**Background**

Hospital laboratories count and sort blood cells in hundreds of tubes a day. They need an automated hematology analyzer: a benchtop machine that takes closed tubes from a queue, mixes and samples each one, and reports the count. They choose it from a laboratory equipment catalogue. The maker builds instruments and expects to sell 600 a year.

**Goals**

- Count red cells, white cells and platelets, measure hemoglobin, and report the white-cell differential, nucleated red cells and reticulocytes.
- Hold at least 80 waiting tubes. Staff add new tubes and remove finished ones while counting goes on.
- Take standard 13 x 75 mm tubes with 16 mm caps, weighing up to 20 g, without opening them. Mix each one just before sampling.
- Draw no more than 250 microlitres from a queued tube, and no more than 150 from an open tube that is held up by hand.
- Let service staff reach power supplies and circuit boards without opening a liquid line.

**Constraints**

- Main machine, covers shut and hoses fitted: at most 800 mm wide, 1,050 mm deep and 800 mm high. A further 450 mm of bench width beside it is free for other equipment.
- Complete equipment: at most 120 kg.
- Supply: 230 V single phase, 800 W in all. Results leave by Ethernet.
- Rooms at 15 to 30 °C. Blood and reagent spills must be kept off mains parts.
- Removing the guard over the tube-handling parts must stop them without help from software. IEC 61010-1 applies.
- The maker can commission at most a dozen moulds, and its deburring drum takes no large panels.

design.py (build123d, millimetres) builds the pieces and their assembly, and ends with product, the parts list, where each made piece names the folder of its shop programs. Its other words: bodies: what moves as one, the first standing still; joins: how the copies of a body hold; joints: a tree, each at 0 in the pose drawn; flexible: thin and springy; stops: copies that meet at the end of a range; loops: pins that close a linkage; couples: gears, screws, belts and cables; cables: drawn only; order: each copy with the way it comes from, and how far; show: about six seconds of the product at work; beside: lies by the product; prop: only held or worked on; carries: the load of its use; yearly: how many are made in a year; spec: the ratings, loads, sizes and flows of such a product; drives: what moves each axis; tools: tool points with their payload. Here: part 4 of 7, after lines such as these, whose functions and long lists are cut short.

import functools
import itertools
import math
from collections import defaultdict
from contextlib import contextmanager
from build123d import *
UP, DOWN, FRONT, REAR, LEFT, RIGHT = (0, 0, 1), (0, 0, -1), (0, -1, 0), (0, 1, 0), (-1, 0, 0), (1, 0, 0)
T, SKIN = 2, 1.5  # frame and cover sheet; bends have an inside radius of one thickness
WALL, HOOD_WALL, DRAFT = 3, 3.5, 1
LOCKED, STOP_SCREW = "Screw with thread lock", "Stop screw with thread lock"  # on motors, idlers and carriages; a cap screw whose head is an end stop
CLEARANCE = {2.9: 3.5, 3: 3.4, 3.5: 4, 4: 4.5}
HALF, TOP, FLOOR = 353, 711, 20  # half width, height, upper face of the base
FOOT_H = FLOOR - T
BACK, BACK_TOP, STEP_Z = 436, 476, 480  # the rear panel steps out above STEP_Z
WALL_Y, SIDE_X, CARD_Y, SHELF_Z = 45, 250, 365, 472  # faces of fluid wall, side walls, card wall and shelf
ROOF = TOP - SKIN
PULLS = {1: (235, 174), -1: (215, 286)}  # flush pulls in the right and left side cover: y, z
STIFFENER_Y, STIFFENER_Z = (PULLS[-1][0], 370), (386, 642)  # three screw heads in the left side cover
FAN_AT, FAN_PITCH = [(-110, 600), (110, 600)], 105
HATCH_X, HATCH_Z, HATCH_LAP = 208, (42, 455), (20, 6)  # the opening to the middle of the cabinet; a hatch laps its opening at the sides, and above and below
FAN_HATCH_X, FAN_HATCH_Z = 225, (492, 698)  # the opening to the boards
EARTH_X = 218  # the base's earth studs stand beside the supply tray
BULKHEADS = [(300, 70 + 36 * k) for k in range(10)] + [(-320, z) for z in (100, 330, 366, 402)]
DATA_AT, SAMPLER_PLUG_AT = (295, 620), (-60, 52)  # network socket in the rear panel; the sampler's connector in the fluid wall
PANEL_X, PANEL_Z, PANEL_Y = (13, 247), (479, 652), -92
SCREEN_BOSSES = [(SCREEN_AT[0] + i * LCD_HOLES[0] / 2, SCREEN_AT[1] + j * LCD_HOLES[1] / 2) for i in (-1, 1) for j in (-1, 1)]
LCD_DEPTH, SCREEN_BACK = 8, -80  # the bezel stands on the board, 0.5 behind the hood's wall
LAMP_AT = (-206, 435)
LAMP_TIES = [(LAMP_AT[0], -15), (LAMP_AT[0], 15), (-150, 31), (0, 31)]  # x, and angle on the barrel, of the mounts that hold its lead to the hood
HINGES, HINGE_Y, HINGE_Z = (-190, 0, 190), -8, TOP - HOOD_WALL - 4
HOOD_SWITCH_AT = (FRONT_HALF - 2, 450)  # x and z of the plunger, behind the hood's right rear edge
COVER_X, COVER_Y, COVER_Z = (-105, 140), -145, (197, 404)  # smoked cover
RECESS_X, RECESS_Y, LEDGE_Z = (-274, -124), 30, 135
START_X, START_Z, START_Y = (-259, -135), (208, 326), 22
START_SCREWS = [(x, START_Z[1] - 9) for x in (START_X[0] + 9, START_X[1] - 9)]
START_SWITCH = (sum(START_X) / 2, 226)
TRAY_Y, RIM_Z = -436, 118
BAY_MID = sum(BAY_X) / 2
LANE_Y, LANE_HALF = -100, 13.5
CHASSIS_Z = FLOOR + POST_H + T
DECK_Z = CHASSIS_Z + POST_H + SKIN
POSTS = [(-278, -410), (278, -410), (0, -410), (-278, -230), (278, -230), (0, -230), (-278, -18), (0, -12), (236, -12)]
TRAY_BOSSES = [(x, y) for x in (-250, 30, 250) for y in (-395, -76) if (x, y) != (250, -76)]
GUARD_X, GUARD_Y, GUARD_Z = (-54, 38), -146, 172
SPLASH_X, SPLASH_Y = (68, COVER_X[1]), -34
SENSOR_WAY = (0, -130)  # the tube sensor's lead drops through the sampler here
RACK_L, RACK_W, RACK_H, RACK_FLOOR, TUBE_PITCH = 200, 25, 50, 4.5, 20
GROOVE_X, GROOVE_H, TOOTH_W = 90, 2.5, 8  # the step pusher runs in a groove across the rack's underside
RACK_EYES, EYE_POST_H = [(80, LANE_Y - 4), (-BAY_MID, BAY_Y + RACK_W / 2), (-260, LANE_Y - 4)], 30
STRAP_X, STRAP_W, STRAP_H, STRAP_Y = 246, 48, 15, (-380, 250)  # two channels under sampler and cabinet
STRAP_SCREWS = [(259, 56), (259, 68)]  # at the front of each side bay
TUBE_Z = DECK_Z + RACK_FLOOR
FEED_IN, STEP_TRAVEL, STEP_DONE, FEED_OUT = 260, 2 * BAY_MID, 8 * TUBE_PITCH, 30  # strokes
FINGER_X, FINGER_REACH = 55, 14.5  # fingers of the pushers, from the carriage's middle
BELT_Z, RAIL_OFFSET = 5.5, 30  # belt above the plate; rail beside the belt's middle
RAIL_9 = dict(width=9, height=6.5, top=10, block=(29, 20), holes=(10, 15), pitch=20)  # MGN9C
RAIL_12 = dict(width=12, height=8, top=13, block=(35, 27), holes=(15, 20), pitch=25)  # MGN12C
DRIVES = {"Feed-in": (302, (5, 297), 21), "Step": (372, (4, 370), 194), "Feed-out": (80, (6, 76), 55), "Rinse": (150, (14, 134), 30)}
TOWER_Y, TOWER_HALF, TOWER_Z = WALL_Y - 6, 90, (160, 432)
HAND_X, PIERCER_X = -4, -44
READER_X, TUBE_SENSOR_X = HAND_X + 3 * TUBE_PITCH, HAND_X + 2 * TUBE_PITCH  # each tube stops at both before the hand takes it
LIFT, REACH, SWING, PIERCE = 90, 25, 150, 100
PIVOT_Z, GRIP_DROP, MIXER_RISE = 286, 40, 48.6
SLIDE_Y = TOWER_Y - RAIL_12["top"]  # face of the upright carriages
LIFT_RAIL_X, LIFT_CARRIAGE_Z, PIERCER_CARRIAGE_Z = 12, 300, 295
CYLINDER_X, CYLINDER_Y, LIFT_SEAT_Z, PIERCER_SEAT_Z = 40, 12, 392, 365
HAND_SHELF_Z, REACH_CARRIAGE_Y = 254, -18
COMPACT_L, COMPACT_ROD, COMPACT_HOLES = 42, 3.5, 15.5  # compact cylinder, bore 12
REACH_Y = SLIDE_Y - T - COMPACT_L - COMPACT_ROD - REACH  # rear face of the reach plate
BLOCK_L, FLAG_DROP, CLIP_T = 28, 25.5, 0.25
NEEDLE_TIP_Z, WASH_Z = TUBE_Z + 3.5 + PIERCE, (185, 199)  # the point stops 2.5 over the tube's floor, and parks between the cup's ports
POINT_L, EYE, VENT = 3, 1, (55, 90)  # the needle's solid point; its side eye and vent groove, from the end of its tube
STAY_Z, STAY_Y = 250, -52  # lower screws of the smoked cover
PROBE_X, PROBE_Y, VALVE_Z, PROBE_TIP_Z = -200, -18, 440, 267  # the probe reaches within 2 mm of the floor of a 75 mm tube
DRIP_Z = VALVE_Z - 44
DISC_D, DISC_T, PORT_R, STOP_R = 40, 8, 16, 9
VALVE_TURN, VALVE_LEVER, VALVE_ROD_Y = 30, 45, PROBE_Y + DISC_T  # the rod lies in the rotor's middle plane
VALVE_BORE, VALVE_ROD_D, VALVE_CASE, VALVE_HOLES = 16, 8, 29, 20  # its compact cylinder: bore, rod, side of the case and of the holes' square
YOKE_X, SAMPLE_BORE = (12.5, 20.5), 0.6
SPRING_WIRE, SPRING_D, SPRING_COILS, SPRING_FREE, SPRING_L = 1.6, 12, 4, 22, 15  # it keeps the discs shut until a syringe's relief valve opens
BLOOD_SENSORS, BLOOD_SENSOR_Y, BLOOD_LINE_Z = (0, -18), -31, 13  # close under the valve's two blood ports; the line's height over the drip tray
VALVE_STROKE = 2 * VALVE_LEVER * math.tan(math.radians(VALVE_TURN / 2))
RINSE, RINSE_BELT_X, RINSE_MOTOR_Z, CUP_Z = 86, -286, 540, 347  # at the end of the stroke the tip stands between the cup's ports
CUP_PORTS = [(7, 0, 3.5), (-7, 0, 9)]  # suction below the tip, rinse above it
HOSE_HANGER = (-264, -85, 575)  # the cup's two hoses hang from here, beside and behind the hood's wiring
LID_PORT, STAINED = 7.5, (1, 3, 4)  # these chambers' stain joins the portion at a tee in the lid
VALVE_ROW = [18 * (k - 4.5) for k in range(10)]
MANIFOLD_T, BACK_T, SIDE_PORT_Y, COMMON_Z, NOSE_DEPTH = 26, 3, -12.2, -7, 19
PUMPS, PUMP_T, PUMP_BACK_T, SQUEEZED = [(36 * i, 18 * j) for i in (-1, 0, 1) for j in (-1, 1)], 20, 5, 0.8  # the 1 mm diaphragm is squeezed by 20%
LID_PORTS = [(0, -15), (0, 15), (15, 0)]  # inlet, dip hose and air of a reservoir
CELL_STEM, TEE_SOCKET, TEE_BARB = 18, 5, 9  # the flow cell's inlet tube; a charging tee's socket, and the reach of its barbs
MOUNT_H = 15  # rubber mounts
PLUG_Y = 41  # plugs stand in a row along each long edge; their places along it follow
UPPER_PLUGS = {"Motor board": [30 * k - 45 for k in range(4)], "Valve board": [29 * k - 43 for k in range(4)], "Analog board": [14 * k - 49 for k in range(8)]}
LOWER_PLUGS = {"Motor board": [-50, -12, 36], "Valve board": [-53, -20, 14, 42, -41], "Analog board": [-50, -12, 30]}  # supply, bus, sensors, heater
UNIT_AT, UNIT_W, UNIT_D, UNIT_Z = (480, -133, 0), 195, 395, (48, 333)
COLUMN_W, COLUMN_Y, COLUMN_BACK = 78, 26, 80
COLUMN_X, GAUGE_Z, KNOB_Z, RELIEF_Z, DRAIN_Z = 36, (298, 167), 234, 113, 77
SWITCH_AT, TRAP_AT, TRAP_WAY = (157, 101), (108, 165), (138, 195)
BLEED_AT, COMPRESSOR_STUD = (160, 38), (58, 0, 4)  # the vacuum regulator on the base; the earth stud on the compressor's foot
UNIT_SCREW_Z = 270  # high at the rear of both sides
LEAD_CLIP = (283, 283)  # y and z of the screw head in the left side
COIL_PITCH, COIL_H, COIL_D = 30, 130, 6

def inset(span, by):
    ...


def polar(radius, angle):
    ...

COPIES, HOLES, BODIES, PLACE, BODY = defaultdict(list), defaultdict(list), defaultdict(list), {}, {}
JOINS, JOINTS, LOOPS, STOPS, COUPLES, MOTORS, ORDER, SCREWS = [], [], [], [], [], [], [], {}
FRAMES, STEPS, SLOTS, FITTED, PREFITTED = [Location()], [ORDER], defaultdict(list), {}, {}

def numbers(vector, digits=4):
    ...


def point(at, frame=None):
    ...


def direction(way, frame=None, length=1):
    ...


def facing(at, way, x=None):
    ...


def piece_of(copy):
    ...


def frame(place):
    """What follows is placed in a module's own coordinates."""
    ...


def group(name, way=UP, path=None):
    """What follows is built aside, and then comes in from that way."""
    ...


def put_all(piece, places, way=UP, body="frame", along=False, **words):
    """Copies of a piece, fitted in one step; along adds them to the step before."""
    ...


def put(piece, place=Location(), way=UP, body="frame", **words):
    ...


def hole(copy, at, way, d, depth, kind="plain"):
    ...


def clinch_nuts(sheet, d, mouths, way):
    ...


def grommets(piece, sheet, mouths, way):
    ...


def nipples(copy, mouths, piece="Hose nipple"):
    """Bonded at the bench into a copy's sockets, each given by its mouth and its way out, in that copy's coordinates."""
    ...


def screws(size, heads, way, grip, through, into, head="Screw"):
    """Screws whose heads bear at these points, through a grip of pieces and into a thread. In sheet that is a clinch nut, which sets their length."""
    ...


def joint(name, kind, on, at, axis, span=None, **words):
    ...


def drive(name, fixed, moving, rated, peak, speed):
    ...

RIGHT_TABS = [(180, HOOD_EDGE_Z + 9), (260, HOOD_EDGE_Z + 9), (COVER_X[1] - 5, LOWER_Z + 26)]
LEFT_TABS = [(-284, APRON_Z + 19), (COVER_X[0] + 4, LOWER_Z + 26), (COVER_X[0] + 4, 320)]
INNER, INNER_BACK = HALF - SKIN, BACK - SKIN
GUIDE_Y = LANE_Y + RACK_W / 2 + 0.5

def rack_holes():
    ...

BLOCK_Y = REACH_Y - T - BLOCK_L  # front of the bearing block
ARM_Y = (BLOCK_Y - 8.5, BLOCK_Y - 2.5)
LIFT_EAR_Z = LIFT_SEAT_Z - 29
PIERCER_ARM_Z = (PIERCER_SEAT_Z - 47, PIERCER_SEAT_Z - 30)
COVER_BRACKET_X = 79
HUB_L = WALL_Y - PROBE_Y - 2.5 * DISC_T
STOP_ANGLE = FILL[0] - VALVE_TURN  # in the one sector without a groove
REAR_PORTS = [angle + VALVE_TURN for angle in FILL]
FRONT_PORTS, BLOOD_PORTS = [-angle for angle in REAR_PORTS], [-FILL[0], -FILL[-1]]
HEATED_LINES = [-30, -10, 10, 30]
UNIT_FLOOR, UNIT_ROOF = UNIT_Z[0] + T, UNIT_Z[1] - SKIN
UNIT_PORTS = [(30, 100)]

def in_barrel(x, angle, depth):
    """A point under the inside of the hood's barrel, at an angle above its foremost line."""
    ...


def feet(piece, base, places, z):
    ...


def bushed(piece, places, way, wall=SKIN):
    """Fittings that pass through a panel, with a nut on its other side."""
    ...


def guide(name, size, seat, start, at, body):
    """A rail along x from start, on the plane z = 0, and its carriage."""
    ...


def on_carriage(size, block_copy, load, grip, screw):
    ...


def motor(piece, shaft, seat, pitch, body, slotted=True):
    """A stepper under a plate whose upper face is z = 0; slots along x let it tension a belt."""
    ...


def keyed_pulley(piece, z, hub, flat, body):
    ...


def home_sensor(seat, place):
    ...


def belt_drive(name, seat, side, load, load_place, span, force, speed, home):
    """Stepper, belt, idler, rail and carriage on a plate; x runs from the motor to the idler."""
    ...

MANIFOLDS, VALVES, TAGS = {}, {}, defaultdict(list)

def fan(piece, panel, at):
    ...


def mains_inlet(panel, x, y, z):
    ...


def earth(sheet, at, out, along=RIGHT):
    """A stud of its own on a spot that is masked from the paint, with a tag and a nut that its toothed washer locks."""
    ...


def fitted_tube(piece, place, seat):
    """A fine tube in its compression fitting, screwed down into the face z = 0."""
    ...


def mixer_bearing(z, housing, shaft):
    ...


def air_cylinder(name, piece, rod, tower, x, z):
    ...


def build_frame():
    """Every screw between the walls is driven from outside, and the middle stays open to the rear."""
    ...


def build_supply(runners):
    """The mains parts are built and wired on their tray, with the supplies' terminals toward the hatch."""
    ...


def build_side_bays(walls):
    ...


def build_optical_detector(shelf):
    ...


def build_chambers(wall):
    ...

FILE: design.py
def build_sampling_valve(wall, left):
    with frame(Pos(PROBE_X, 0, DRIP_Z)):
        tray = put("Drip tray", way=FRONT)
        screws("M3", [(x, WALL_Y - SKIN, 13.5) for x in (-12, 12)], REAR, SKIN, [tray], wall)
        STEPS[-1][-1]["travel"] = 10
        selector = put("Selector valve", Pos(0, PROBE_Y, SKIN))
        screws("M3x8", [(x, PROBE_Y, 0) for x in (-8, 8)], UP, SKIN, [tray], selector)
        for x in BLOOD_SENSORS:  # before and behind the valve
            sensor = put("Blood sensor", Pos(x, BLOOD_SENSOR_Y, SKIN))
            screws("M3x6", [(x + 8.5, BLOOD_SENSOR_Y, 0)], UP, SKIN, [tray], sensor)
    with frame(Pos(PROBE_X + VALVE_STROKE / 2, 0, VALVE_Z + VALVE_LEVER)):
        # The cylinder's thrust stays within the cylinder. Going out, the piston meets its end cap, and the bracket is set in its slots to suit;
        # coming back, a stop screw in the yoke meets the cylinder's face. The valve bears only its own friction.
        spare = REACH - VALVE_STROKE
        face = YOKE_X[1] + COMPACT_ROD + spare
        seat = face + COMPACT_L
        with group("valve cylinder", FRONT):
            bracket = put("Valve bracket", Pos(seat, 0, 0))
            place = facing((seat, VALVE_ROD_Y, 0), LEFT, REAR)
            case, rod = put("Valve cylinder", place, LEFT), put("Valve cylinder rod", place * Pos(0, 0, spare), body="valve rod", along=True)
            screws("M4x10", [(seat + 3, VALVE_ROD_Y + s * VALVE_HOLES / 2, s * VALVE_HOLES / 2) for s in (-1, 1)], LEFT, 3, [bracket], case)
            with group("valve yoke", LEFT):
                yoke = put("Valve yoke", Pos(0, VALVE_ROD_Y, 0), LEFT, "valve rod")
                stop, = screws("M3x6", [(face - 3, VALVE_ROD_Y - 7.5, 0)], LEFT, face - 3 - YOKE_X[1], [], yoke, STOP_SCREW)
            screws("M4x14", [(YOKE_X[0], VALVE_ROD_Y, 0)], RIGHT, YOKE_X[1] - YOKE_X[0], [yoke], rod, LOCKED)
            JOINS.append([put("Lever pin", facing((0, VALVE_ROD_Y + DISC_T / 2 + 10.5, 0), FRONT), FRONT, "valve rod", travel=24), yoke, "press"])
        heads = [(seat + 18, WALL_Y - 3, z) for z in (-8, 8)]
        screws("M4", heads, REAR, 3, [], wall)
        SLOTS["Valve bracket"] += [(PLACE[bracket].inverse() * FRAMES[-1] * facing(at, FRONT, RIGHT), CLEARANCE[4], 3) for at in heads]
        joint("valve rod", "slide", "frame", (0, VALVE_ROD_Y, 0), LEFT, (0, VALVE_STROKE))
        STOPS.append({"joint": "valve rod", "at": 0, "between": [stop, case]})
        LOOPS.append({"between": ["sampling valve", "valve rod"], "type": "slot", "at": point((0, PROBE_Y + DISC_T, 0)), "axis": FRONT, "along": numbers(Vector(VALVE_STROKE / 2, 0, VALVE_LEVER).normalized())})
    with frame(facing((PROBE_X, WALL_Y, VALVE_Z), FRONT, RIGHT)):
        spindle = put("Valve spindle")
        screws("M3", [(x, 0, 4) for x in (-20.5, 20.5)], DOWN, 4, [spindle], wall)
        JOINS.append([put("Stop pin", Pos(*polar(STOP_R, STOP_ANGLE), HUB_L - 8)), spindle, "press"])
        nipples(put("Rear disc", Pos(0, 0, HUB_L)), [((*polar(PORT_R, angle), 0), DOWN) for angle in REAR_PORTS])
        put("Valve rotor", Pos(0, 0, HUB_L + DISC_T) * Rot(0, 0, -VALVE_TURN / 2), body="sampling valve")
        nipples(put("Front disc", Pos(0, 0, HUB_L + 3 * DISC_T) * Rot(180, 0, 0)), [((*polar(PORT_R, angle), 0), DOWN) for angle in FRONT_PORTS + BLOOD_PORTS], "Disc nipple")
        put("Valve spring", Pos(0, 0, HUB_L + 3 * DISC_T))
        put("Valve hand nut", Pos(0, 0, HUB_L + 3 * DISC_T + SPRING_L))
        joint("sampling valve", "hinge", "frame", (0, 0, HUB_L), UP, (0, VALVE_TURN))
    drive("sampling valve", case, rod, 1.2, 2, 100)
    with frame(facing((RINSE_BELT_X, WALL_Y, RINSE_MOTOR_Z), FRONT, DOWN)):
        belt_drive("Rinse", wall, 1, "Rinse arm", Location(), (0, RINSE), 5, 60, 30)
    hole(left, PLACE[f"Home sensor-{len(COPIES['Home sensor'])}"].position + (0, T, 0), REAR, 7.5, T)
    nipples(put("Wash cup", Pos(PROBE_X, PROBE_Y, CUP_Z), body="rinse", travel=12), [(at, (at[0], 0, 0)) for at in CUP_PORTS])
    put("Nut M8", facing((PROBE_X, PROBE_Y, CUP_Z - T), DOWN), DOWN, "rinse", travel=12)
    x, y, z = HOSE_HANGER
    hanger = put("Hose hanger", Pos(x, 0, z), FRONT)
    grommets("Grommet", hanger, [(x, y, z + SKIN)], UP)
    screws("M3", [(x + u, WALL_Y - SKIN, z + 13) for u in (-6, 6)], REAR, SKIN, [hanger], wall)
    JOINS.append([put("Probe", Pos(PROBE_X, PROBE_Y, PROBE_TIP_Z), DOWN, travel=150), selector, "crimp"])  # held by a ferrule


def build_hand(tower):
    with frame(facing((LIFT_RAIL_X, TOWER_Y, 0), FRONT, UP)):
        runner = guide("Tower", RAIL_12, tower, 183, LIFT_CARRIAGE_Z, "hand lift")
    case, rod = air_cylinder("hand lift", "Lift cylinder", "Lift rod", tower, CYLINDER_X, LIFT_SEAT_Z)
    drive("hand lift", case, rod, 30, 43, 150)
    put("Nut M6", Pos(CYLINDER_X, CYLINDER_Y, LIFT_EAR_Z), DOWN, "hand lift", travel=16)
    with group("lift slide", DOWN):
        bracket = put("Lift bracket", body="hand lift")
        place = facing((CYLINDER_X, SLIDE_Y - T, PIVOT_Z), FRONT, RIGHT)
        case, rod = put("Compact cylinder", place, FRONT, "hand lift"), put("Compact rod", place * Pos(0, 0, REACH), body="hand reach", along=True)
        screws("M3x6", [(CYLINDER_X + s * COMPACT_HOLES / 2, SLIDE_Y, PIVOT_Z + s * COMPACT_HOLES / 2) for s in (-1, 1)], FRONT, T, [bracket], case)
        with frame(facing((HAND_X, 0, HAND_SHELF_Z), UP, REAR)):
            reach = guide("Reach", RAIL_9, bracket, -33, REACH_CARRIAGE_Y, "hand reach")
    drive("hand reach", case, rod, 15, 21, 80)
    on_carriage(RAIL_12, runner, bracket, T, "M3x5")
    put("Nut M6", facing((CYLINDER_X, CYLINDER_Y, LIFT_EAR_Z - T), DOWN), DOWN, "hand lift", travel=12)
    with group("mixer", FRONT):
        carrier = put("Reach plate", body="hand reach")
        with frame(facing((HAND_X, BLOCK_Y, PIVOT_Z), REAR, UP)):
            with group("mixer bearings", DOWN):
                housing = put("Bearing block", body="hand reach")
                with group("mixer shaft", DOWN):  # the front bearing is pressed onto the shaft by its inner ring, and then into the block by its outer ring
                    shaft = put("Mixer shaft", body="mixing swing")
                    mixer_bearing(0, housing, shaft)
                mixer_bearing(BLOCK_L - 5, housing, shaft)  # pressed by both rings at once, with block and shaft on a stepped anvil
                home_sensor(housing, facing((-14, 0, 13), LEFT, DOWN))
            screws("M3x8", [(s * 10, s * 10, BLOCK_L + T) for s in (-1, 1)], DOWN, T, [carrier], housing)
            put("Shaft spacer", Pos(0, 0, BLOCK_L), body="mixing swing")
            wheel = keyed_pulley("Mixer pulley", BLOCK_L + 5, 9, 3.5, "mixing swing")
            with frame(Pos(MIXER_RISE, 0, BLOCK_L + T)):
                case, rotor = motor("Mixer motor", "Mixer motor shaft", carrier, 26, "mixer motor")
                pinion = keyed_pulley("Pulley", 3, 8, 2, "mixer motor")
            band = put("Mixer belt", Pos(0, 0, BLOCK_L + 9.2), body="hand reach", in_place="wound")
        with group("hand arm", FRONT):
            arm = put("Hand arm", Pos(HAND_X, 0, PIVOT_Z), FRONT, "mixing swing")
            JOINS.append([put("Home flag", facing((HAND_X, ARM_Y[0], PIVOT_Z - FLAG_DROP), REAR), REAR, "mixing swing"), arm, "press"])
        screws("M3x8", [(HAND_X, sum(ARM_Y) / 2, PIVOT_Z + 11.5)], DOWN, 0, [], arm, "Set screw")
        clip = put("Hand clip", Pos(HAND_X, LANE_Y, PIVOT_Z - GRIP_DROP), FRONT, "mixing swing")
        screws("M3x6", [(HAND_X, ARM_Y[0] - CLIP_T, PIVOT_Z - GRIP_DROP + z) for z in (-3.4, 3.4)], REAR, CLIP_T, [clip], arm, "Cap screw")
    on_carriage(RAIL_9, reach, carrier, T, "M3x5")
    screws("M3x8", [(CYLINDER_X, REACH_Y - T, PIVOT_Z)], REAR, T, [carrier], rod)
    joint("hand lift", "slide", "frame", (LIFT_RAIL_X, SLIDE_Y, LIFT_CARRIAGE_Z), UP, (-LIFT, 0))
    joint("hand reach", "slide", "hand lift", (HAND_X, REACH_CARRIAGE_Y, HAND_SHELF_Z + 5), FRONT, (-REACH, 0))
    joint("mixing swing", "hinge", "hand reach", (HAND_X, BLOCK_Y, PIVOT_Z), FRONT, (0, SWING))
    COUPLES.append({"follows": "mixer motor", "drive": "mixing swing", "between": [pinion, wheel], "belt": band})
    drive("mixing swing", case, rotor, 0.12, 0.22, 300)
    JOINS.append([put("Sample tube", Pos(HAND_X, LANE_Y, TUBE_Z + LIFT), FRONT, "mixing swing"), clip, "clamp"])


def build_piercer(tower, wall):
    with frame(facing((PIERCER_X, TOWER_Y, 0), FRONT, UP)):
        runner = guide("Tower", RAIL_12, tower, 172, PIERCER_CARRIAGE_Z, "piercer")
    case, rod = air_cylinder("piercer", "Piercer cylinder", "Piercer rod", tower, PIERCER_X, PIERCER_SEAT_Z)
    high = PIERCER_ARM_Z[1]
    put("Nut M6", Pos(PIERCER_X, CYLINDER_Y, high), DOWN, "piercer", travel=16)
    arm = put("Piercer arm", Pos(PIERCER_X, 0, 0), DOWN, "piercer")
    hole(arm, (PIERCER_X, CYLINDER_Y, high), DOWN, 6, 9, "tapped")
    on_carriage(RAIL_12, runner, arm, 9, "M3x12")
    wash = put("Wash arm", way=FRONT)
    heads = [(PIERCER_X - x, WALL_Y, sum(WASH_Z) / 2) for x in (26, 38)]
    screws("M4x16", heads, FRONT, WALL_Y - TOWER_Y, [tower], wash)
    for at in heads:
        hole(wall, at, REAR, 9, T)
    cup = put("Wash cup", Pos(PIERCER_X, LANE_Y, WASH_Z[1]), travel=14)
    hole(wash, (PIERCER_X, LANE_Y, WASH_Z[1]), DOWN, 8, WASH_Z[1] - WASH_Z[0] + 1, "tapped")
    nipples(cup, [(at, (at[0], 0, 0)) for at in CUP_PORTS])
    with frame(Pos(PIERCER_X, LANE_Y, high)):
        fitted_tube("Needle", Pos(0, 0, NEEDLE_TIP_Z + POINT_L - high), arm)
    joint("piercer", "slide", "frame", (PIERCER_X, SLIDE_Y, PIERCER_CARRIAGE_Z), DOWN, (0, PIERCE))
    drive("piercer", case, rod, 40, 50, 80)

def build_tower(wall):
    with group("tower", FRONT):
        tower = put("Tower plate")
        build_piercer(tower, wall)
        build_hand(tower)
        brackets = []
        for x in (-COVER_BRACKET_X, COVER_BRACKET_X):
            brackets.append(put("Cover bracket", Pos(x, 0, 0), FRONT))
            for z in (COVER_Z[1] - 20, COVER_Z[1] - 34):
                screws("M4x8", [(x, TOWER_Y - T, z)], REAR, T, [brackets[-1]], tower)
                hole(wall, (x, WALL_Y, z), REAR, 6, T)
        with frame(Pos(COVER_BRACKET_X, 0, COVER_Z[1]) * Rot(DRAFT, 0, 0) * Pos(0, -9, -WALL - T)):
            switch = put("Cover switch", way=DOWN, travel=12)
            hole(brackets[1], (0, 0, -0.2), UP, 4, T + 0.4)
            screws("M3", [(0, y, -6.5) for y in (15, 27)], UP, 6.5, [switch], brackets[1])
    screws("M4", [(x, TOWER_Y, z) for x in (-82, 82) for z in (TOWER_Z[0] + 10, TOWER_Z[1] - 10)], REAR, WALL_Y - TOWER_Y, [tower], wall)
    return brackets


def build_sampler(cabinet):
    top = CHASSIS_Z + RAIL_9["top"]
    with group("sampler", FRONT):
        chassis = put("Sampler chassis")
        grommets("Middle grommet", chassis, [(x, y, CHASSIS_Z) for x, y in (SENSOR_WAY, (100, -395), (-140, -25))], UP)
        for x, y in RACK_EYES:
            post, seat = put("Sensor standoff", Pos(x - 11, y, CHASSIS_Z), travel=12), CHASSIS_Z + EYE_POST_H
            screws("M3x8", [(x - 11, y, CHASSIS_Z - T)], UP, T, [chassis], post, LOCKED)
            screws("M3x10", [(x - 11, y, seat + 4)], DOWN, 4, [put("Rack sensor", Pos(x, y, seat), travel=12)], post)
        start = LANE_Y - RACK_W / 2 - FEED_IN - FINGER_REACH
        with frame(facing((BAY_MID + RAIL_OFFSET, start - DRIVES["Feed-in"][2], CHASSIS_Z), UP, REAR)):
            belt_drive("Feed-in", chassis, 1, "Rack pusher", Pos(BAY_MID, start, top), (0, FEED_IN), 15, 40, 40)
        start = BAY_MID + GROOVE_X - STEP_DONE
        with frame(Pos(start - DRIVES["Step"][2], LANE_Y + 70, CHASSIS_Z)):
            belt_drive("Step", chassis, -1, "Step pusher", Pos(start, LANE_Y + 40, top), (STEP_DONE - STEP_TRAVEL, STEP_DONE), 10, 50, 350)
        start = LANE_Y + RACK_W / 2 + 2 + FINGER_REACH
        with frame(facing((-BAY_MID - RAIL_OFFSET, start - DRIVES["Feed-out"][2], CHASSIS_Z), UP, REAR)):
            belt_drive("Feed-out", chassis, -1, "Rack pusher", Pos(-BAY_MID, start, top) * Rot(0, 0, 180), (-FEED_OUT, 0), 15, 40, 55)
        lower = put_all("Lower standoff", [Pos(x, y, FLOOR) for x, y in POSTS], DOWN)
        upper = put_all("Upper standoff", [Pos(x, y, CHASSIS_Z) for x, y in POSTS])
        deck = put("Deck")
        grommets("Grommet", deck, [(*SENSOR_WAY, DECK_Z)], UP)
        for (x, y), post in zip(POSTS, upper):
            hole(chassis, (x, y, CHASSIS_Z), DOWN, 4.5, T)
            hole(post, (x, y, CHASSIS_Z), UP, 4, 8, "tapped")
            screws("M4x8", [(x, y, DECK_Z)], DOWN, SKIN, [deck], post)
        middle = BAY_MID - STEP_DONE
        rack = put("Rack", Pos(middle, LANE_Y, DECK_Z), body="rack")
        for sleeve in put_all("Tube sleeve", [Pos(middle + x, LANE_Y, TUBE_Z) for x in rack_holes()], body="rack"):
            JOINS.append([sleeve, rack, "rests"])
        with group("sampler cover", UP):
            cover = put("Sampler cover")
            guard = put("Guard")
            screws("M3", [(GUARD_X[1] - 14, GUARD_Y + 16, RIM_Z - WALL)], UP, WALL, [cover], guard)
            screws("M3", [(x, GUARD_Y + 16, RIM_Z - WALL) for x in (-42, -18)], UP, WALL + SKIN, [cover, guard], put("Tube backing", path=[(0, 22, 0), (0, 0, 900)]))
            grommets("Grommet", guard, [(*SENSOR_WAY, RIM_Z + SKIN)], UP)
            screws("M3", [(x, GUIDE_Y + 13, RIM_Z - WALL) for x in (-18, 18)], UP, WALL, [cover], put("Lane guide"))
            splash = put("Splash guard")
            screws("M3", [(x, SPLASH_Y + 13, RIM_Z - WALL) for x in inset(SPLASH_X, 12)], UP, WALL, [cover], splash)
            sensor = put("Tube sensor", Pos(TUBE_SENSOR_X, GUARD_Y + 14, GUARD_Z))
            screws("M3", [(x, GUARD_Y + 14, GUARD_Z + 4) for x in (-12, 8)], DOWN, 4, [sensor], guard)
            for piece, x, y in (("Outlet sensor", -84, -42), ("Barcode reader", READER_X, -50)):
                screws("M3x10", [(x, y + v, RIM_Z - WALL) for v in (-10, 10)], UP, WALL, [cover], put(piece, Pos(x, y, RIM_Z)))
        screws("3.5x13", [(x, y, DECK_Z - SKIN) for x, y in TRAY_BOSSES], UP, SKIN, [deck], cover, "Tapping screw")
        with group("sampler base", DOWN):
            base = put("Sampler base")
            feet("Foot", base, [(x, -408) for x in (-238, 238)], FOOT_H)
            straps = {side: put("Tie strap", Pos(side * STRAP_X, 0, 0), DOWN) for side in (-1, 1)}
            for side, strap in straps.items():
                screws("M4", [(side * STRAP_X, y, FLOOR - 2 * T) for y in (-35, -50, -360)], UP, T, [strap], base)
        for (x, y), post in zip(POSTS, lower):
            screws("M4x8", [(x, y, FLOOR - T)], UP, T, [base], post)
        for tube in put_all("Sample tube", [Pos(HAND_X + k * TUBE_PITCH, LANE_Y, TUBE_Z) for k in (-2, -1, 1)], body="rack"):
            JOINS.append([tube, rack, "rests"])
    for side, strap in straps.items():  # the straps slide under the cabinet, and are screwed from above
        screws("M4", [(side * x, y, FLOOR) for x, y in STRAP_SCREWS], DOWN, T, [cabinet], strap)
    joint("rack", "slide", "frame", (middle, LANE_Y, DECK_Z), RIGHT, (STEP_DONE - STEP_TRAVEL, STEP_DONE), lifts_off=True)
    LOOPS.append({"between": ["rack", "step"], "type": "slot", "at": (middle + GROOVE_X, LANE_Y + 5, DECK_Z + 1), "axis": UP, "along": REAR})


def build_lower_covers(front):
    with group("left cover", FRONT):
        left = put("Left cover")
        switch = put("Start switch", facing((START_SWITCH[0], RECESS_Y + WALL, START_SWITCH[1]), FRONT, RIGHT), REAR)
        put("Panel nut", facing((START_SWITCH[0], RECESS_Y, START_SWITCH[1]), FRONT, RIGHT), FRONT)
        start = put("Start plate", way=FRONT)
        screws("3.5x13", [(x, START_Y - 2, z) for x, z in START_SCREWS], REAR, 2, [start], left, "Tapping screw")
    screws("M4", [(x, WALL_Y - WALL, z) for x, z in LEFT_TABS], REAR, WALL, [left], front)
    right = put("Right cover", way=FRONT)
    screws("M4", [(x, WALL_Y - WALL, z) for x, z in RIGHT_TABS], REAR, WALL, [right], front)


def build_outside(base, front, walls, brackets, runners):
    stays = [put("Cover stay", Pos(x, 0, STAY_Z) * Rot(0, turn, 0), FRONT) for x, turn in zip(inset(COVER_X, WALL), (0, 180))]
    for stay in stays:
        with frame(PLACE[stay]):
            screws("M3", [(13, WALL_Y - T, z) for z in (-6, 6)], REAR, T, [stay], front)
    smoked = put("Piercer cover", way=FRONT)
    for stay in stays:
        with frame(PLACE[stay] * Pos(0, -2, 0) * Rot(0, 0, DRAFT)):
            screws("M4", [(-WALL, STAY_Y + 2, 0)], RIGHT, WALL, [smoked], stay)
    with frame(Pos(0, 0, COVER_Z[1]) * Rot(DRAFT, 0, 0)):
        for x, bracket in zip((-COVER_BRACKET_X, COVER_BRACKET_X), brackets):
            screws("M4", [(x, -36, 0)], DOWN, WALL, [smoked], bracket)
    with group("rear panel", REAR):
        rear = put("Rear panel")
        earth(rear, (EARTH_X, INNER_BACK, 100), FRONT, UP)
        network = put("Data socket", facing((DATA_AT[0], BACK_TOP, DATA_AT[1]), REAR, RIGHT), REAR)
        screws("M3", [(DATA_AT[0] + u, BACK_TOP + 2, DATA_AT[1]) for u in (-19, 19)], FRONT, 2, [network], rear)
        bushed("Bulkhead fitting", [(x, BACK, z) for x, z in BULKHEADS], REAR)
    screws("M4", [(x, BACK, FLOOR + 12) for x in (-300, 300)], FRONT, SKIN, [rear], base)
    build_supply(runners)
    with group("fan hatch", REAR):
        upper = put("Fan hatch")
        earth(upper, (-195, BACK_TOP, 520), FRONT, UP)
        for x, z in FAN_AT:
            fan("Fan", upper, (x, BACK_TOP, z))
    lower = put("Rear hatch", way=REAR)
    earth(lower, (185, BACK, 240), FRONT, DOWN)
    for cover, half, face, heights in ((upper, FAN_HATCH_X, BACK_TOP, (510, 680)), (lower, HATCH_X, BACK, (60, 250, 435))):
        screws("M4", [(side * (half + HATCH_LAP[0] / 2), face + SKIN, z) for side in (-1, 1) for z in heights], FRONT, SKIN, [cover], rear)
    covers = {}
    for side, name in ((-1, "Left side cover"), (1, "Right side cover")):
        screws("M4", [(side * (SIDE_X - 13), BACK, z) for z in (200, 450)], FRONT, SKIN, [rear], walls[side])
        with group(name.lower(), (side, 0, 0)):
            covers[side] = put(name)
            if side < 0:
                heads = [(-HALF, STIFFENER_Y[0], z) for z in STIFFENER_Z] + [(-HALF, STIFFENER_Y[1], STIFFENER_Z[1])]
                screws("M4", heads, RIGHT, SKIN, [covers[side]], put("Cover stiffener", way=RIGHT))
        earth(covers[side], (side * (HALF - 13), 378, ROOF - SKIN), DOWN, REAR)
        screws("M4", [(side * HALF, y, FLOOR + 12) for y in (100, 250, 400)], (-side, 0, 0), SKIN, [covers[side]], base)
        JOINS.append([put("Flush pull", Pos(side * HALF, *PULLS[side]) * Rot(0, 0, 90 * side), (side, 0, 0)), covers[side], "glue"])
    top = put("Top cover")
    earth(top, (0, 400, ROOF), DOWN)
    screws("M4", [(x, WALL_Y + 13, TOP) for x in HINGES], DOWN, SKIN, [top], front)
    for side in (-1, 1):
        screws("M3", [(side * (HALF - 13), y, TOP) for y in (100, 420)], DOWN, SKIN, [top], covers[side])
        screws("M4", [(side * (SIDE_X - 13), y, TOP) for y in (100, 390)], DOWN, SKIN, [top], walls[side])
    screws("M3", [(x, BACK_TOP - 13, TOP) for x in (-200, 200)], DOWN, SKIN, [top], rear)
    x, z = HOOD_SWITCH_AT
    with group("hood switch", FRONT):
        bracket = put("Hood switch bracket")
        with frame(facing((x, T, z), FRONT, UP)):
            switch = put("Cover switch", way=DOWN, travel=12)
            hole(bracket, (0, 0, -0.2), UP, 4, T + 0.4)
            screws("M3", [(0, y, -6.5) for y in (15, 27)], UP, 6.5, [switch], bracket)
    screws("M3", [(x - u, WALL_Y - T, z + 21) for u in (7, 25)], REAR, T, [bracket], front)
    with group("hood", FRONT):
        hood = put("Hood", body="hood")
        screen = put("Display", way=REAR, body="hood")
        screws("2.9x9.5", [(x, SCREEN_BACK + 1.6, z) for x, z in SCREEN_BOSSES], FRONT, 1.6, [screen], hood, "Tapping screw")
        keypad = put("Keypad", way=FRONT, body="hood")
        JOINS.extend([[keypad, hood, "glue"], [put("Screen surround", way=FRONT, body="hood"), keypad, "glue"]])
        JOINS.append([put("Ready lamp", facing((LAMP_AT[0], -97.5, LAMP_AT[1]), REAR), REAR, "hood"), hood, "glue"])
        for x, angle in LAMP_TIES:
            inward = (0, *polar(1, -angle))
            JOINS.append([put("Tie mount", facing(in_barrel(x, angle, 0.04), inward, RIGHT) * Rot(0, 0, 90 * (x > LAMP_AT[0])), inward, "hood", travel=12), hood, "glue"])
        hinges = {}
        for x in HINGES:
            hinges[x] = fixed = put("Hinge fixed leaf", Pos(x, HINGE_Y, HINGE_Z), REAR)
            with frame(Pos(x, HINGE_Y, HINGE_Z) * Rot(DRAFT, 0, 0)):
                leaf = put("Hinge moving leaf", body="hood", along=True)
                screws("M3x8", [(u, -17, 4 + HOOD_WALL) for u in (-17, 17)], DOWN, HOOD_WALL, [hood], leaf)
    for x in hinges:
        screws("M3x6", [(x + u, HINGE_Y + 27, TOP) for u in (-17, 17)], DOWN, SKIN, [top], hinges[x])
    joint("hood", "hinge", "frame", (0, HINGE_Y, HINGE_Z), LEFT, (0, 90), holds_by=[fixed, leaf])


def build_pneumatic_unit():
    base = put("Unit base")
    feet("Unit foot", base, [(x, y) for x in (26, UNIT_W - 26) for y in (70, UNIT_D - 40)], UNIT_Z[0])
    seats = [(UNIT_W / 2 + x, 205 + y) for x in (-58, 58) for y in (-65, 65)]
    mounts = put_all("Rubber mount", [Pos(x, y, UNIT_FLOOR) for x, y in seats], travel=12)
    pump = put("Compressor", Pos(UNIT_W / 2, 205, UNIT_FLOOR + MOUNT_H))
    clinch_nuts(base, 4, [(x, y, UNIT_FLOOR) for x, y in seats], DOWN)
    for (x, y), mount in zip(seats, mounts):
        screws("M4x10", [(x, y, UNIT_FLOOR + MOUNT_H + 4)], DOWN, 4, [pump], mount)
    with frame(FRAMES[-1].inverse() * PLACE[pump] * Pos(*COMPRESSOR_STUD)):  # the buffers insulate it, so it has a bonding lead
        TAGS["Compressor"].append(put("Earth tag", Rot(0, 0, 90), travel=12))
        put("Earth nut", Pos(0, 0, 0.8), travel=12)
    separator = put("Water separator", Pos(UNIT_W / 2, 330, UNIT_FLOOR))
    screws("M4", [(UNIT_W / 2 + x, 330, UNIT_FLOOR + 3) for x in (-63, 63)], DOWN, 3, [separator], base)
    JOINS.append([put("Cooling coil", Pos(UNIT_W / 2 - 1.5 * COIL_PITCH, 330, UNIT_FLOOR + 18)), separator, "crimp"])  # held by ferrules
    for y, x in itertools.product((365, 60), (90, 60, 120)):
        earth(base, (x, y, UNIT_FLOOR), UP)
    earth(base, (176, 250, UNIT_FLOOR), UP, FRONT)
    earth(base, (150, 365, UNIT_FLOOR), UP)
    column = put("Gauge panel")
    earth(column, (28, COLUMN_Y + 13, UNIT_FLOOR + SKIN), UP)
    screws("M4", [(x, COLUMN_Y + 13, UNIT_FLOOR + SKIN) for x in (16, 62)], DOWN, SKIN, [column], base)
    for z in GAUGE_Z:
        place = facing((COLUMN_X, COLUMN_Y, z), FRONT, RIGHT)
        case = put("Gauge case", place, FRONT)
        put("Gauge dial", place, along=True)
        screws("M3", [(COLUMN_X + s * 26, COLUMN_Y - 1.5, z + s * 26) for s in (-1, 1)], REAR, 1.5, [case], column)
    regulator = put("Main regulator", facing((COLUMN_X, COLUMN_Y, KNOB_Z), FRONT, RIGHT), FRONT)
    screws("M3", [(COLUMN_X + x, COLUMN_Y - 2, KNOB_Z) for x in (-24, 24)], REAR, 2, [regulator], column)
    for piece, z in (("Relief valve", RELIEF_Z), ("Drain cap", DRAIN_Z)):
        bushed(piece, [(COLUMN_X, COLUMN_Y, z)], FRONT)
    front = put("Unit front panel")
    earth(front, (118, 13, UNIT_FLOOR + SKIN), UP)
    screws("M3", [(x, 13, UNIT_Z[0]) for x in (100, 172)], UP, T, [base], front)
    bushed("Unit switch", [(SWITCH_AT[0], 0, SWITCH_AT[1])], FRONT)
    bleed = put("Vacuum regulator", Pos(*BLEED_AT, UNIT_FLOOR))
    screws("M4", [(BLEED_AT[0] + x, BLEED_AT[1], UNIT_FLOOR + 2) for x in (-22, 22)], DOWN, 2, [bleed], base)
    with group("unit rear panel", UP):
        rear = put("Unit rear panel")
        earth(rear, (78, UNIT_D - 13, UNIT_FLOOR + SKIN), UP)
        fan("Unit fan", rear, (UNIT_W / 2, UNIT_D - SKIN, 245))
        mains_inlet(rear, 140, UNIT_D, 100)
        bushed("Bulkhead fitting", [(x, UNIT_D, z) for x, z in UNIT_PORTS], REAR)
    screws("M3", [(x, UNIT_D - 13, UNIT_Z[0]) for x in (60, 135)], UP, T, [base], rear)
    with group("unit side panel", UP):
        side = put("Unit side panel")
        screws("M4x8", [(0, *LEAD_CLIP)], RIGHT, SKIN, [side], put("Lead clip", facing((SKIN, *LEAD_CLIP), RIGHT, REAR), RIGHT))
    cover = put("Unit cover")
    earth(side, (13, 291, UNIT_ROOF - SKIN), DOWN, REAR)
    earth(cover, (88, 303, UNIT_ROOF), DOWN)
    for panel, x, way in ((side, 0, RIGHT), (cover, UNIT_W, LEFT)):
        screws("M4", [(x, y, UNIT_FLOOR + 12) for y in (110, 340)], way, SKIN, [panel], base)
        screws("M4", [(x, UNIT_D - 13, UNIT_SCREW_Z)], way, SKIN, [panel], rear)
    screws("M3", [(13, y, UNIT_Z[1]) for y in (110, 340)], DOWN, SKIN, [cover], side)
    screws("M3", [(136, 13, UNIT_Z[1])], DOWN, SKIN, [cover], front)
    screws("M3", [(UNIT_W / 2, UNIT_D - 13, UNIT_Z[1])], DOWN, SKIN, [cover], rear)
    grommets("Grommet", cover, [(UNIT_W, *TRAP_WAY)], RIGHT)
    trap = put("Vacuum trap", Pos(UNIT_W, *TRAP_AT), RIGHT)
    screws("M3", [(UNIT_W + 3, TRAP_AT[0] + y, TRAP_AT[1] + 14) for y in (-11, 11)], LEFT, 3, [trap], cover)


base, front, walls, shelf, runners = build_frame()
build_side_bays(walls)
build_lower_covers(front)
build_sampling_valve(front, walls[-1])
build_optical_detector(shelf)
build_chambers(front)
brackets = build_tower(front)
build_sampler(base)
build_outside(base, front, walls, brackets, runners)
with frame(Pos(*UNIT_AT)):
    build_pneumatic_unit()

# ---------------------------------------------------------------- cables and hoses
CABLES = []
CORD, POWER, SIGNAL, EARTH, AIR, FLUID = "black rubber", "#b8352b plastic", "#77797c plastic", "#7fae2e plastic", "clear", "silicone"
PORTION_Y = [-33 - 3 * k for k in range(6)]


def on(copy, x, y, z):
    """A point of a copy, and the body that carries it."""
    return *point((x, y, z), PLACE[copy]), BODY[copy]


def carried(body, *corners):
    return [(*corner, body) for corner in corners]


def run(d, finish, *corners):
    """Straight legs between corners, joined by bends of 3.5 diameters. A corner may name its body; between bodies the cable hangs free."""
    through = []
    for body, stretch in itertools.groupby(corners, lambda corner: (*corner, "frame")[3]):
        points = [Vector(corner[:3]) for corner in stretch]
        ways = [(b - a).normalized() for a, b in zip(points, points[1:])]
        marks = [(points[0], ways[0])]
        for at, before, after in zip(points[1:], ways, ways[1:]):
            half = math.radians(before.get_angle(after) / 2)
            reach = max(3.5 * d * math.tan(half), 2)
            middle = [(at + (after - before).normalized() * reach * math.tan(half / 2), (before + after).normalized())] if half > 0.4 else []
            marks += [(at - before * reach, before), *middle, (at + after * reach, after)]
        through += [[body, numbers(at, 3), numbers(way)] for at, way in marks + [(points[-1], ways[-1])]]
    CABLES.append({"d": d, "finish": finish, "through": through})


def loom(copies, top):
    """The harness goes on from each part of a row to the next."""
    for pair in itertools.pairwise(copies):
        a, b = (Vector(on(copy, 0, 0, top)[:3]) for copy in pair)
        out, along = Vector(direction(UP, PLACE[pair[0]])), (b - a).normalized()
        rise = min(10, (b - a).length / 2)
        marks = [(a, out), (a + (out + along) * rise, along), (b + (out - along) * rise, along), (b, -out)]
        marks = dict((numbers(at, 3), numbers(way)) for at, way in marks)
        CABLES.append({"d": 2.8, "finish": CORD, "through": [["frame", at, way] for at, way in marks.items()]})


def plug(board, row, k, pin=0):
    return on(board, (UPPER_PLUGS if row > 0 else LOWER_PLUGS)[piece_of(board)][k] + pin, row * PLUG_Y, 9)


def socket(k):
    return on("Controller-1", 10 * k - 45, -42, 10)


def valve_port(name, k, over=0):
    return on(MANIFOLDS[name], VALVE_ROW[k], SIDE_PORT_Y, 11 + over)


def common(name, x=0):
    return on(MANIFOLDS[name], x, -MANIFOLD_T, COMMON_Z)


def pump_air(k):
    """Pumps 1 to 6 are on the right wall, 7 to 12 on the left."""
    return on(f"Pump back-{(k + 5) // 6}", *PUMPS[(k - 1) % 6], 0)


def pump_in(k, side):
    return on(f"Pump head-{k}", 10 * side, 0, 7)


def pump_out(k):
    return on(f"Pump head-{k}", 0, 0, 18)


def lid_port(k, port, over=0):
    """Inlet (0), dip tube (1) and air (2) of a reservoir."""
    return on(f"Reservoir lid-{k}", *LID_PORTS[port], 4 + over)


def tag(sheet, k=0):
    return on(TAGS[sheet][k], 12, 0, 0.8)


def relay(x, y):
    return on("Guard relay-1", x, y, 36)


def heated(k, side):
    """The inlet (-1) or outlet (1) of a coil in the reagent heater."""
    return on("Reagent heater-1", HEATED_LINES[k], -37, 15 * side)


def coupling(side, x, z):
    """A pin of the sampler's connector, in the cabinet (1) or toward the sampler (-1)."""
    return x, WALL_Y + 12 * side, z


def disc_port(disc, angle):
    return on(f"{disc} disc-1", *polar(PORT_R, -angle if disc == "Front" else angle), 0)


def barb(piece, side):
    """The lower (-1) or upper (1) barb of a valve or switch in a line."""
    return on(f"{piece}-1", 0, -10, 17 * side)


def charging(k, side):
    return on(f"Charging tee-{k}", TEE_BARB * side, 0, -1)


def portion(k):
    """The six lines leave the front disc, and rise each in a plane of its own."""
    x, y, z, _ = disc_port("Front", REAR_PORTS[k])
    return (x, y, z), (x, PORTION_Y[k], z)


def into_chamber(k):
    x, y, z, _ = on(f"Chamber lid-{k + 1}", -LID_PORT, 0, 4)
    return (x, PORTION_Y[k], z + 13), (x, y, z + 13), (x, y, z)


def hung(beside, start):
    """Along the hanger, and down through its grommet."""
    x, y, z = HOSE_HANGER
    return (x + beside, start, z + 20), (x + beside, y, z + 20), (x + beside, y, z - 15)


# Rails: 230 V 4 A from the inlet, through its switch and fuses, to the 550 VA transformer and both supplies; the inlet's earth has a stud of its own
#   on their tray, which is bonded to the base. With its leads undone at the supplies' terminals, the tray slides out through the rear hatch.
#   24 V 14.6 A from the drive supply to two valve boards, to the reagent heater, and through the guard relay to two motor boards and the dump valve;
#   11.7 A with everything on. Each board is fused at 5 A, and makes its own 5 V for logic and sensors.
#   5 V 8 A from the logic supply to the controller and the hood's panel; 12 V 4 A to the analog board, fused at 1 A, which makes its own 24 V for the apertures.
# Motor board 1: drivers of 1 A for the feed-in, step and feed-out motors, their three home sensors and the tube sensor; the fourth driver is spare.
# Motor board 2: drivers of 1 A for the mixer, rinse and two syringe motors, and their four home sensors.
# Valve board 1: the three manifolds on the right wall, the waste and sheath pumps, the vent valve, stirrers 1 to 3, a fan and a heater; inputs from six float switches,
#   the pressure switch, the start switch, the guard relay's second contact, the three rack sensors, the outlet sensor and those stirrers' speed pulses.
# Valve board 2: the other three manifolds, the selector valve, stirrers 4 and 5, a fan and a heater; inputs from the cylinders' eight reed switches,
#   the vacuum switch and those stirrers' speed pulses.
# Analog board: laser, both apertures, hemoglobin lamp and receiver, two thermistors and two blood sensors.
# Controller: a ribbon to each board, the barcode reader, the hood's panel and the network socket.
# Guard: the switches of smoked cover and hood lie in series in the relay's coil circuit. With either open, or the mains off, the relay cuts all seven steppers, and the dump valve
#   vents every cylinder, without the controller. No axis has a brake: hand and needle stay, or sink against their throttles. The air comes back by a soft start.
# Pneumatic unit: 230 V 4 A from its own inlet through the lit switch to compressor and fan, each with an earth lead of its own to the base.
# In both units each painted panel of the housing has a bonding lead of its own to a stud on the base.
#
# Air: the relief valve holds the compressor at 2.8 bar, ahead of the main regulator. 2.5 bar feeds the cylinder manifold through the dump valve,
#   and from it three regulators: 1.6 bar lowers the hand, 0.7 bar works the pumps, 0.3 bar drives the sheath.
#   The two air manifolds share one gallery. Two valves put 0.7 bar or vacuum on it; the others pass that on to a pump or a reservoir.
#   The vacuum regulator bleeds air in at -0.4 bar, so the vacuum head never runs shut; a switch reports when the vacuum sags.
# Sheath: 0.3 bar stands on reservoir 1 by a line of its own, with no valve in it; a switch reports when it sags. The sheath pump tops the reservoir up
#   to its float against that pressure, and the regulator lets the displaced air off, so counting goes on while the machine doses and refills.
# Reagents: vacuum fills reservoirs 2 to 5 (lyse, diluent, stain, hemoglobin reagent) up to their floats. The pumps draw through check valves,
#   from these or straight from a container. Each optical channel has its own chemistry, which the reagent heater brings to 41 C:
#   chamber 1, differential: pumps 7 and 1; chamber 2, basophils: pump 9; chamber 3, nucleated red cells: pumps 11 and 3; chamber 4, reticulocytes: pumps 8 and 5.
#   The stain's 18 microlitres are pushed into the tee on the chamber's lid just ahead of the dose, which sweeps them in with the portion.
# Blood: the aperture syringe draws 200 microlitres by the needle, or 130 by the probe. The tip leaves the tube, and the syringe draws the slug on with air,
#   350 microlitres at most, until both blood sensors see it: it then fills the 117 microlitres between them. A short or broken slug is reported.
#   The valve turns, and six pumps wash the portions into the five chambers and the hemoglobin cell, through lines that hold under a tenth of a dose.
# Counting: a syringe draws 0.7 mL of a dilution from its chamber, past the tee under the detector, into a holding line; the way to the tee holds under 0.2 mL.
#   The feed valve shuts, and the syringe pushes a measured volume of the last-drawn, unmixed dilution back to the tee and up the nozzle.
#   Sheath from the syringe's flush port then washes holding line, tee and feed back to the drain.
#   The sample manifold has three galleries. Valves 1 and 2: aperture syringe to the sampling valve, or to its holding line. 3 to 7: chambers 1 to 4 and
#   the flow cell's feed. 8 and 9: chamber 5 and the apertures' feed.
# Waste: vacuum draws it through the waste manifold into reservoir 6. Between samples the vent valve takes the vacuum off, and the waste pump empties it to the drain.
#   The syringes' relief valves open to the overflow.

# Mains and supply rails
run(5.5, CORD, on("Mains inlet-1", 8, 0, -30), (-62, 260, 85), (-62, 260, 195), (-145, 260, 195), (-145, 220, 195), on("Transformer-1", -20, 0, 124))  # inlet to transformer
run(2.8, EARTH, on("Mains inlet-1", -12, 0, -30), (-82, 380, 85), (-140, 358, 85), tag("Supply tray"))  # protective earth
run(2.8, EARTH, tag("Supply tray", 1), (-175, 358, 80), (-EARTH_X, 388, 80), tag("Base"))  # bond from the supply tray to the base
run(2.8, EARTH, tag("Base", 4), (218, 388, 112), tag("Rear panel"))  # bond to the rear panel
run(2.8, EARTH, tag("Base", 6), (218, 328, 200), (218, 410, 200), (218, 410, 228), (185, 410, 228), tag("Rear hatch"))  # bond to the rear hatch
run(2.8, EARTH, tag("Base", 3), (-218, 298, 200), (-218, 420, 200), (-218, 420, 532), (-218, 440, 532), (-195, 440, 532), tag("Fan hatch"))  # bond to the fan hatch
run(2.8, EARTH, tag("Base", 5), (218, 358, 35), (240, 358, 35), (240, 410, 35), (240, 410, 565), (240, 390, 565), (340, 390, 565), tag("Right side cover"))  # bond to the right side cover
run(2.8, EARTH, tag("Base", 2), (-218, 328, 35), (-245, 328, 35), (-245, 405, 35), (-245, 405, 550), (-220, 405, 550), (-220, 425, 550), (-220, 425, 695),
    (12, 425, 695), (12, 400, 695), tag("Top cover"))  # bond to the top cover
run(2.8, EARTH, tag("Base", 1), (-218, 358, 35), (-240, 358, 35), (-240, 410, 35), (-240, 410, 535), (-240, 390, 535), (-240, 390, 555), (-340, 390, 555),
    tag("Left side cover"))  # bond to the left side cover
run(5.5, CORD, on("Transformer-1", 0, 0, 124), (-125, 220, 195), (-165, 220, 195), (-165, 374, 195), (165, 374, 195), on("Drive supply-1", 99.5, -35, 36))  # transformer to drive supply
run(5.5, CORD, on("Transformer-1", 20, 0, 124), (-105, 220, 195), (40, 220, 195), (40, 372, 195), on("Logic supply-1", 72, -28, 24))  # transformer to logic supply
run(4, POWER, on("Drive supply-1", 99.5, -10, 36), (140, 374, 100), (140, 405, 100), (230, 405, 100), (230, 405, 555), (185, 405, 555), (185, 435, 555), (185, 435, 667),
    (185, 404, 667), relay(18, -8))  # 24 V to the guard relay
run(4, POWER, relay(-18, -8), (170, 404, 631), (170, 440, 631), (-102, 440, 631), (-102, 440, 535), (-102, 400, 535), (-102, 400, 506), plug("Motor board-1", -1, 0))  # 24 V to motor board 1
run(4, POWER, relay(0, -8), (175, 404, 649), (175, 440, 649), (175, 440, 608), (50, 440, 608), plug("Motor board-2", -1, 0))  # 24 V to motor board 2
run(2.8, POWER, relay(-18, 8), (195, 420, 631), (195, 445, 631), (-225, 445, 631), (-225, 445, 555), (-225, 400, 555), (-290, 400, 555), (-290, 400, 500),
    on("Dump valve-1", -10, -40, 0))  # 24 V to the dump valve
run(2.8, CORD, relay(-9, 8), (195, 420, 640), (195, 420, 450), (-205, 420, 450), (-205, 370, 450), (-283, 370, 450), (-283, 370, 500), on("Dump valve-1", -10, -33, 0))  # its return
run(2.8, POWER, on("Drive supply-1", 99.5, -22, 36), (152, 374, 105), (152, 425, 105), (-225, 425, 105), (-225, 425, 445), (-225, 370, 445), (-272, 370, 445),
    (-272, 130, 445), (-272, 130, 500), on("Reagent heater-1", 45, -22, 0))  # 24 V to the reagent heater
run(4, POWER, on("Drive supply-1", 99.5, 20, 36), (110, 374, 100), (110, 420, 100), (235, 420, 100), (235, 420, 608), (205, 420, 608), plug("Valve board-1", -1, 0))  # 24 V to valve board 1
run(4, POWER, on("Drive supply-1", 99.5, 35, 36), (95, 374, 100), (95, 425, 100), (210, 425, 100), (210, 425, 445), (-70, 425, 445), (-70, 425, 608), (-99, 425, 608),
    plug("Valve board-2", -1, 0))  # 24 V to valve board 2
run(4, POWER, on("Logic supply-1", 72, 2, 24), (10, 372, 110), (10, 430, 110), (-210, 430, 110), (-210, 430, 485), (-75, 430, 485), (-75, 400, 485), (-75, 400, 589),
    (-45, 400, 589), socket(0))  # 5 V to the controller
run(4, POWER, on("Logic supply-1", 72, 22, 24), (-10, 372, 90), (-10, 430, 90), (210, 430, 90), (210, 430, 475), (210, 400, 475), (240, 400, 475), (240, 400, 506),
    (202, 400, 506), plug("Analog board-1", -1, 0))  # 12 V to the analog board

# Controller
run(1.5, SIGNAL, socket(9), (45, 405, 589), (45, 405, 506), (-140, 405, 506), plug("Motor board-1", -1, 1))  # ribbon to motor board 1
run(1.5, SIGNAL, socket(8), (35, 395, 589), (35, 395, 608), (12, 395, 608), plug("Motor board-2", -1, 1))  # ribbon to motor board 2
run(1.5, SIGNAL, socket(7), (25, 415, 589), (172, 415, 589), (172, 415, 608), plug("Valve board-1", -1, 1))  # ribbon to valve board 1
run(1.5, SIGNAL, socket(6), (15, 405, 589), (-132, 405, 589), (-132, 405, 608), plug("Valve board-2", -1, 1))  # ribbon to valve board 2
run(1.5, SIGNAL, socket(1), (-35, 395, 589), (-10, 395, 589), (-10, 395, 520), (-10, 410, 520), (164, 410, 520), (164, 410, 506), plug("Analog board-1", -1, 1))  # ribbon to analog board 1
run(2.8, SIGNAL, socket(3), (-15, 395, 589), (-15, 395, 545), (-15, 415, 545), (-230, 415, 545), (-230, 415, 52), (-210, 415, 52), (-210, 125, 52), (-60, 125, 52),
    coupling(1, -60, 52))  # barcode reader
run(5, SIGNAL, on("Controller-1", 44, 48, 8), (44, 381, 480), (80, 381, 480), (80, 430, 480), (225, 430, 480), (225, 430, 560), (225, 395, 560), (295, 395, 560),
    (295, 395, 620), on("Data socket-1", 0, 0, -32))  # network
run(4, SIGNAL, socket(4), (-5, 410, 589), (-5, 410, 705), (45, 410, 705), (45, 60, 705), (45, 60, 650), (15, 60, 650), (15, 60, 680), (15, 30, 680), (45, 30, 680),
    (45, -22, 680), (62, -22, 680), *carried("hood", (125, -8, 688), (145, -8, 688), (145, -40, 688), (145, -40, 635), (87, -40, 635), (87, SCREEN_BACK + 9, 635)))  # panel, twisting along the hinge line
run(1.5, SIGNAL, *carried("hood", (200, PANEL_Y, 500), (200, -74, 500), (200, -74, 635), (102, -74, 635)))  # keypad
run(2.5, CORD, *carried("hood", *[(LAMP_AT[0], y, LAMP_AT[1] + up) for y, up in ((-81.5, 0), (-70, 0), (-70, 20))],
                        *[in_barrel(LAMP_AT[0], 7.5 * k, 3.7) for k in (-3, -1, 1, 3)], *[in_barrel(x, LAMP_TIES[-1][1], 5.5) for x in (LAMP_AT[0], 45)],
                        (45, -74, 667), (45, -74, 635), (72, -74, 635)))  # ready lamp, tied along the hood's skin

# Motors and their home sensors
run(4, CORD, plug("Motor board-1", 1, 0), (-107, 400, 588), (-75, 400, 588), (-75, 400, 620), (-75, 430, 620), (-75, 430, 495), (-225, 430, 495), (-225, 430, 60),
    (-225, 120, 60), (-45, 120, 60), coupling(1, -45, 60))  # feed-in motor
run(2.5, SIGNAL, plug("Motor board-1", -1, 2, -9), (-179, 425, 506), (-215, 425, 506), (-215, 425, 200), (-215, 125, 200), (-45, 125, 200), (-45, 125, 45),
    coupling(1, -45, 45))  # feed-in home
run(4, CORD, plug("Motor board-1", 1, 1), (-137, 400, 588), (-137, 400, 560), (-137, 435, 560), (-137, 435, 525), (-137, 405, 525), (-240, 405, 525), (-240, 405, 60),
    (-240, 80, 60), (-55, 80, 60), coupling(1, -55, 60))  # step motor
run(2.5, SIGNAL, plug("Motor board-1", -1, 2, -3), (-185, 420, 506), (-210, 420, 506), (-210, 420, 45), (-210, 125, 45), (-55, 125, 45), coupling(1, -55, 45))  # step home
run(4, CORD, plug("Motor board-1", 1, 2), (-167, 400, 588), (-167, 400, 485), (-167, 370, 485), (-210, 370, 485), (-210, 405, 485), (-210, 405, 195), (-210, 125, 195),
    (-65, 125, 195), (-65, 75, 195), (-65, 75, 60), coupling(1, -65, 60))  # feed-out motor
run(2.5, SIGNAL, plug("Motor board-1", -1, 2, 3), (-191, 405, 506), (-230, 405, 506), (-230, 405, 45), (-230, 120, 45), (-65, 120, 45), coupling(1, -65, 45))  # feed-out home
run(2.5, SIGNAL, plug("Motor board-1", -1, 2, 9), (-197, 395, 506), (-235, 395, 506), (-235, 415, 506), (-235, 415, 45), (-235, 70, 45), (-75, 70, 45),
    coupling(1, -75, 45))  # tube sensor
run(4, SIGNAL, plug("Valve board-1", -1, 3, -6), (116, 425, 608), (230, 425, 608), (230, 425, 30), (230, 75, 30), (-75, 75, 30), (-75, 75, 60), coupling(1, -75, 60))  # rack sensors
run(4, CORD, plug("Motor board-2", 1, 0), (45, 430, 690), (45, 430, 460), (45, 95, 460), (118, 95, 460), (118, 95, 350), (118, 35, 350), (118, 35, 292), (125, -12, 292),
    (125, -20, 292), on("Mixer motor-1", 0, 54, -23.5), on("Mixer motor-1", 0, 15, -23.5))  # mixer motor
run(2.5, SIGNAL, plug("Motor board-2", -1, 2, -9), (-27, 400, 608), (-27, 400, 485), (-27, 65, 485), (-27, 65, 355), (102, 65, 355), (102, 40, 355), (102, 40, 232),
    (100, -10, 232), (100, -22, 243), (100, -30, 243), *carried("hand reach", (62, -50.5, 270), (HAND_X, -50.5, 270)), on("Home sensor-4", -4, 0, 2))  # mixer home
run(4, CORD, plug("Motor board-2", 1, 1), (15, 405, 690), (15, 405, 640), (-135, 405, 640), (-135, 405, 575), (-270, 405, 575), (-270, 76, 575), (-320, 76, 575),
    (-320, 76, 540), on("Feed motor-1", 0, -18.5, -29.5))  # rinse motor
